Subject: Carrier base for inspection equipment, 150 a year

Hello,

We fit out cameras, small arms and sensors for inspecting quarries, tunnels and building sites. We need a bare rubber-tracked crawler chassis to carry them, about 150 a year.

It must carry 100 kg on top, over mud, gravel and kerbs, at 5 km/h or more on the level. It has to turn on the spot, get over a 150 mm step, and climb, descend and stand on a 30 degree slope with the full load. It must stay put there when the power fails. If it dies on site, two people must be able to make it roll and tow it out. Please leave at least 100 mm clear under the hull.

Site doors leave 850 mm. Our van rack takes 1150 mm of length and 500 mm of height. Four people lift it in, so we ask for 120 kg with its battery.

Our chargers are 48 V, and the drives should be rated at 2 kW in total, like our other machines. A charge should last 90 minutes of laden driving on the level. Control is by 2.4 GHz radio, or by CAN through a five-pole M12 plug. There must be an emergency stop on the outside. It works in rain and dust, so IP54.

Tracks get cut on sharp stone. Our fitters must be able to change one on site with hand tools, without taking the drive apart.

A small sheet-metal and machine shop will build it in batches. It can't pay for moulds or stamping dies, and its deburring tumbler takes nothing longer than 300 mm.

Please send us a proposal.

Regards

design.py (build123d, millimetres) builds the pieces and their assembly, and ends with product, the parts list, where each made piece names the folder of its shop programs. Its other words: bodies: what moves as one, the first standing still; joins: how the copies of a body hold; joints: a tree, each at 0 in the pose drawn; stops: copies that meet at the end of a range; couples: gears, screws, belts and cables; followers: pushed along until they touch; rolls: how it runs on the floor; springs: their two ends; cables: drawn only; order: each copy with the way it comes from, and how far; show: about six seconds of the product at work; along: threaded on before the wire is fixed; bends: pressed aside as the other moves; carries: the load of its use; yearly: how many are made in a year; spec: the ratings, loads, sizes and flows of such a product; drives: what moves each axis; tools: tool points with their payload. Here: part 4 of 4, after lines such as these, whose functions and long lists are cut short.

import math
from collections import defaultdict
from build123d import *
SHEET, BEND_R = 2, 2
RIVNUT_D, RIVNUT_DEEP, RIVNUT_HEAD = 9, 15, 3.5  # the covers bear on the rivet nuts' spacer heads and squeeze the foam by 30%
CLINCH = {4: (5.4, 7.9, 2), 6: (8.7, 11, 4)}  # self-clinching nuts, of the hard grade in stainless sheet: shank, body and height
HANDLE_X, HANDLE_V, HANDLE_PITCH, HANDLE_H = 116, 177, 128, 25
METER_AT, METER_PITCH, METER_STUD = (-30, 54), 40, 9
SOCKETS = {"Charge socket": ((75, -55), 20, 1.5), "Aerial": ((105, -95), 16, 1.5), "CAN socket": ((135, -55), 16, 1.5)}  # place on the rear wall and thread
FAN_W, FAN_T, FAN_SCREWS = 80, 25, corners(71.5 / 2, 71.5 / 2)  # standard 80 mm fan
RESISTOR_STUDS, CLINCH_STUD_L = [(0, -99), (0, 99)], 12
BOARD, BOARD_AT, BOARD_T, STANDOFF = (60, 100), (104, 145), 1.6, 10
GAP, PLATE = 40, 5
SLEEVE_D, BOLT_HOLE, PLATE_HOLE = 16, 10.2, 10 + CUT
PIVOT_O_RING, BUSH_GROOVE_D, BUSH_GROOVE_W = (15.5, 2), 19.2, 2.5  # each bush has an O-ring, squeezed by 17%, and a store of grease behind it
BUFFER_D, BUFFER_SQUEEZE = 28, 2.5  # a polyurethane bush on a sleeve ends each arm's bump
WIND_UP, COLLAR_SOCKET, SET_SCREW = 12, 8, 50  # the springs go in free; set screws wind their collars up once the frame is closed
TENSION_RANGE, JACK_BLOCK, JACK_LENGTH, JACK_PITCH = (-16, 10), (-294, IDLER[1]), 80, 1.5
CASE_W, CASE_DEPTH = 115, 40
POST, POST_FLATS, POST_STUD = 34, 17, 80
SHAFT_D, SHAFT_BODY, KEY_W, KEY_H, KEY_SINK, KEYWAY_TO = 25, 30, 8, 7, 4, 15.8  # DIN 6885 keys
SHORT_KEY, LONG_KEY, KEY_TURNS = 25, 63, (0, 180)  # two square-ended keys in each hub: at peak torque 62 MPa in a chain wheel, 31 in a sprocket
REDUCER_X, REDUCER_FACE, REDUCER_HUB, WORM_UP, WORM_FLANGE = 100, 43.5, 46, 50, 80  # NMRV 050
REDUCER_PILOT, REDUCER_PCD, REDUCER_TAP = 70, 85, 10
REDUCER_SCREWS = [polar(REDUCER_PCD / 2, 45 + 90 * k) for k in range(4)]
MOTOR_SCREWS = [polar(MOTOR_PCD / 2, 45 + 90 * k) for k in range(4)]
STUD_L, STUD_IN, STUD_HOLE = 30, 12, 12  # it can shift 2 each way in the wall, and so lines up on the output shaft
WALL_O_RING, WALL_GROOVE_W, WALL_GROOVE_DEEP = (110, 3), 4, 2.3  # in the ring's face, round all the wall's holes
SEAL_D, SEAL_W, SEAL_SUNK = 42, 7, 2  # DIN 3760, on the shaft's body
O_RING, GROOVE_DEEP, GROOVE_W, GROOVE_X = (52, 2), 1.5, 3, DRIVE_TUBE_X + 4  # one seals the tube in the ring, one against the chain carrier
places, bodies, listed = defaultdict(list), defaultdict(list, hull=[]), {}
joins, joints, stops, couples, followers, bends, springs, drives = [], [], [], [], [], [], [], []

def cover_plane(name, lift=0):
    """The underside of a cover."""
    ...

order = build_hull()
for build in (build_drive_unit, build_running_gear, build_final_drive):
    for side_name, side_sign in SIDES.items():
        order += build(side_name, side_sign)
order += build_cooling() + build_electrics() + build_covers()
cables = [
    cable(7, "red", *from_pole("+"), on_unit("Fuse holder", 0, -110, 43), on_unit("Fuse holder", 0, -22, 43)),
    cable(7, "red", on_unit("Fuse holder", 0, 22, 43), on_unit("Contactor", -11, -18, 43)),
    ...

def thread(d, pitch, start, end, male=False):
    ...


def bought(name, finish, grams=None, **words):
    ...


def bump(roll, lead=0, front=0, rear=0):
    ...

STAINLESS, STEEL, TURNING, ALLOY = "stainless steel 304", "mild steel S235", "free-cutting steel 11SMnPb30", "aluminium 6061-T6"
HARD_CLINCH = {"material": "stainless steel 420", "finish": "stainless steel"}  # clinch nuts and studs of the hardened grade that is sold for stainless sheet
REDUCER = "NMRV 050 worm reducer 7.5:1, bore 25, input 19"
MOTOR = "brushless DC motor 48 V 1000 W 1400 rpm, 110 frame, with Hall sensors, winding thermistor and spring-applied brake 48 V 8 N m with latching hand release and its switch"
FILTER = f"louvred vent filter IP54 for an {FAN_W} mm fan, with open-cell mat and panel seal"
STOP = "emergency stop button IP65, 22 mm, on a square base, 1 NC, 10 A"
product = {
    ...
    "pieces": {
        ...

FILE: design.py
        "Chain": bought("roller chain ISO 08B-1, 48 links with a connecting link", "blackened steel", 420, material="steel"),
        "Chain wheel": bought("chain wheel 08B-1, C45, 18 teeth, hub 56 x 28, bore 25 with two keyways", "steel", 490, material="steel"),
        "Reducer": bought(REDUCER, "#3d6ea8 paint", 2200, material="aluminium", threads=[
            *[thread(8, 1.25, (s * REDUCER_FACE, *q), (s * (REDUCER_FACE - REDUCER_TAP), *q)) for s in (-1, 1) for q in REDUCER_SCREWS],
            *[thread(8, 1.25, (u, -WORM_FLANGE, WORM_UP + v), (u, 14 - WORM_FLANGE, WORM_UP + v)) for u, v in MOTOR_SCREWS]]),
        "Worm wheel": bought(REDUCER, "bronze", 850, material="steel"),
        "Worm": bought(REDUCER, "steel", 450, material="steel"),
        "Motor": bought(MOTOR, "black paint", 7200, material="aluminium"),
        "Motor rotor": bought(MOTOR, "steel", 2500, material="steel"),
        "Motor brake": bought(MOTOR, "black paint", 1200, material="steel"),
        "Release lever": bought(MOTOR, "#c0281e paint", 100, material="steel"),
        "Motor rest": bought("cellular rubber block 50 x 30 x 25, self-adhesive", "black rubber", 20, material="rubber"),
        "Battery": bought("LiFePO4 battery pack 48 V 25 Ah, 15 cells, with 100 A BMS protection, thermistor with sense port, fused charge port and carrying handle", "#2d62b8 plastic", 11500),
        "Motor driver": bought("two-channel brushless motor driver 48 V 2 x 50 A, 70 A peak, with CAN, key, enable, switch and thermistor inputs, two brake outputs and a 40 A brake chopper", "aluminium", 1100),
        "Brake resistor": bought("aluminium-housed brake resistor 1.5 ohm 300 W, with thermal switch 120 C", "aluminium", 600, material="aluminium"),
        "Fan": bought(f"fan 12 V 3.6 W, {FAN_W} x {FAN_W} x {FAN_T}, IP55", "black plastic", 90),
        "Vent filter": bought(FILTER, "black plastic", 35),
        "Filter mat": bought(FILTER, "black foam", 3, material="foam"),
        "Contactor": bought("DC contactor 48 V 100 A, coil 12 V", "black plastic", 200),
        "Fuse holder": bought("fuse block 80 V with 80 A and 3 A fuses", "black plastic", 70),
        "Converter": bought("DC-DC converter 48 V to 12 V 5 A", "aluminium", 110),
        "Receiver": bought("2.4 GHz nine-channel radio receiver 5 V, S.BUS, with two diversity aerial sockets", "black plastic", 20),
        "Flat aerial": bought("2.4 GHz flat film aerial, self-adhesive", "#9fd8f0 plastic", 2),
        "Stop switch": bought(STOP, "black plastic", 55),
        "Stop knob": bought(STOP, "#c0281e plastic", 8),
        # Meter, toggle switch, aerial, sockets and filters come with their panel seals, which are drawn as part of them
        "Battery meter": bought("battery meter 48 V IP65, with panel seal and two M4 studs", "dark grey plastic", 25, threads=[thread(4, 0.7, (s * METER_PITCH / 2, 0, 0), (s * METER_PITCH / 2, 0, -METER_STUD), True) for s in (-1, 1)]),
        "Toggle switch": bought("toggle switch IP67, 60 V DC 3 A, on-off, with panel seal", "chrome", 6, threads=[thread(6, 0.75, (0, 0, -SHEET), (0, 0, 6), True)]),
        "Thin nut M6": {"bought": "ISO4035 M6x0.75"},
        **{name: bought(sold, finish, grams, threads=[thread(*SOCKETS[name][1:], (0, 0, 0), (0, 0, -16), True)]) for name, sold, finish, grams in (
            ("Charge socket", "charge socket IP67, 2 shrouded poles, 15 A, with panel seal and cap", "chrome", 35),
            ("Aerial", "2.4 GHz whip aerial IP67 on an angled bulkhead mount, with panel seal", "black plastic", 35),
            ("CAN socket", "panel socket M12 A-coded IP67, 5 pole, with panel seal and cap", "chrome", 25))},
        "Cable clip": bought("cable clip for 6 mm, self-adhesive", "black plastic", 2, material="PA6"),
        **{f"Thin nut M{d}": {"bought": f"ISO4035 M{d}x{pitch}"} for _, d, pitch in SOCKETS.values()},
        "Lamp": bought("LED lamp module 12 V 1 W, blue, self-adhesive", "#20b8ff plastic", 8),
        "Handle": bought("bow handle, 128 centres, M4", "aluminium", 30, material="aluminium", threads=[thread(4, 0.7, (0, s * HANDLE_PITCH / 2, 0), (0, s * HANDLE_PITCH / 2, 10)) for s in (-1, 1)]),
        "Rivet nut": bought(f"rivet nut M6, spacer head {RIVNUT_HEAD} high, closed end, stainless", "stainless steel", 7, material=STAINLESS, threads=[thread(6, 1, (0, 0, RIVNUT_HEAD), (0, 0, -RIVNUT_DEEP))]),
        **{f"Clinch nut M{d}": {"bought": f"CLINCH M{d}", **HARD_CLINCH} for d in CLINCH},
        "Clinch stud M5": {"bought": f"STUD M5x{CLINCH_STUD_L}", **HARD_CLINCH},
        "Standoff": {"bought": f"STANDOFF M3x{STANDOFF}"},
        "Case pillar": bought("hexagon spacer M5 x 40, male and female", "zinc steel", 15, material="steel",
                              threads=[thread(5, 0.8, (0, 0, 0), (0, 0, -8), True), thread(5, 0.8, (0, 0, CASE_DEPTH), (0, 0, CASE_DEPTH - 12))]),
        **{f"{race} race {size}": {"bought": f"BEARING {size}"} for race in ("Inner", "Outer") for size in (6001, 6005)},
        **{f"Key 8x7x{length}": bought(f"parallel key DIN 6885 {form} 8x7x{length}", "steel", material="steel") for form, length in (("B", SHORT_KEY), ("A", LONG_KEY))},
        **{name: {"bought": f"ORING {bore}x{cord}"} for name, (bore, cord) in (("O-ring", O_RING), ("Wall O-ring", WALL_O_RING), ("Pivot O-ring", PIVOT_O_RING))},
        **{f"Bonded seal M{d}": bought(f"bonded sealing washer M{d}, stainless", "stainless steel", material=STAINLESS) for d in (4, 8)},
        "Shaft seal": bought(f"radial shaft seal DIN 3760 A {SHAFT_BODY}x{SEAL_D}x{SEAL_W}", "black rubber", 8, material="rubber NBR"),
        "Ring stud": {"bought": f"ROD M8x{STUD_L}", "finish": "stainless steel"},
        "Large washer M8": bought("large washer ISO 7093 M8", "stainless steel", material=STAINLESS),
        "Post stud": {"bought": f"ROD M10x{POST_STUD}", "finish": "stainless steel"},
        "Buffer": bought(f"polyurethane rubber spring bush {SLEEVE_D} x {BUFFER_D} x {GAP}, 90 Shore A", "black rubber", 20, material="rubber"),
        "Jack rod": {"bought": f"ROD M10x{JACK_LENGTH}", "finish": "stainless steel"},
        "Jack nut": {"bought": "ISO10511 M10", "finish": "zinc steel"},
        "Set screw M10x50": {"bought": f"ISO4026 M10x{SET_SCREW}", "finish": "stainless steel"},
        "Thin nut M10": {"bought": "ISO4035 M10", "finish": "stainless steel"},
        **{f"Flanged screw M8x{length}": bought(f"flanged button screw ISO 7380-2 M8x{length}", "stainless steel", material=STAINLESS, threads=[thread(8, 1.25, (0, 0, 0), (0, 0, -length), True)])
           for length in (12, 40)},
        "Washer M12": {"bought": "ISO7089 M12", "finish": "stainless steel"},
        "Stop pin": bought("hardened dowel pin ISO 8734 10 m6 x 50", "steel", material="hardened shaft steel"),
        "Dowel 10x20": {"bought": "ISO2338 10x20"},
        **listed,
    },
    "bodies": dict(bodies),
    "joins": joins,
    "joints": joints,
    "stops": stops,
    "couples": couples,
    "followers": followers,
    "bends": bends,
    "springs": springs,
    "drives": drives,
    "cables": cables,
    "order": order,
    # The sprockets roll on the tracks, not on the floor, and it steers by running them at different speeds
    "rolls": {"along": [0, -1, 0], "wheels": [["left sprocket", "Sprocket-1"], ["right sprocket", "Sprocket-2"]]},
    "tools": [{"on": "Deck-1", "at": list((cover_plane("deck", SHEET) * Pos(0, -120)).position), "payload_kg": 100}],
    "carries": [{"on": ["Deck-1", "Hatch-1"], "newtons": 1000}],
    "show": [{"move": {"roll": 600}, "seconds": 1.6}, bump(750, lead=1), bump(900, front=1), bump(1050, rear=1), bump(1200), {"move": {"roll": 0}, "seconds": 2.4}],
    "spec": {"size": [750, 1020, 405], "grams": 120000, "volts": 48, "watts": 2000, "ip": 54},
}
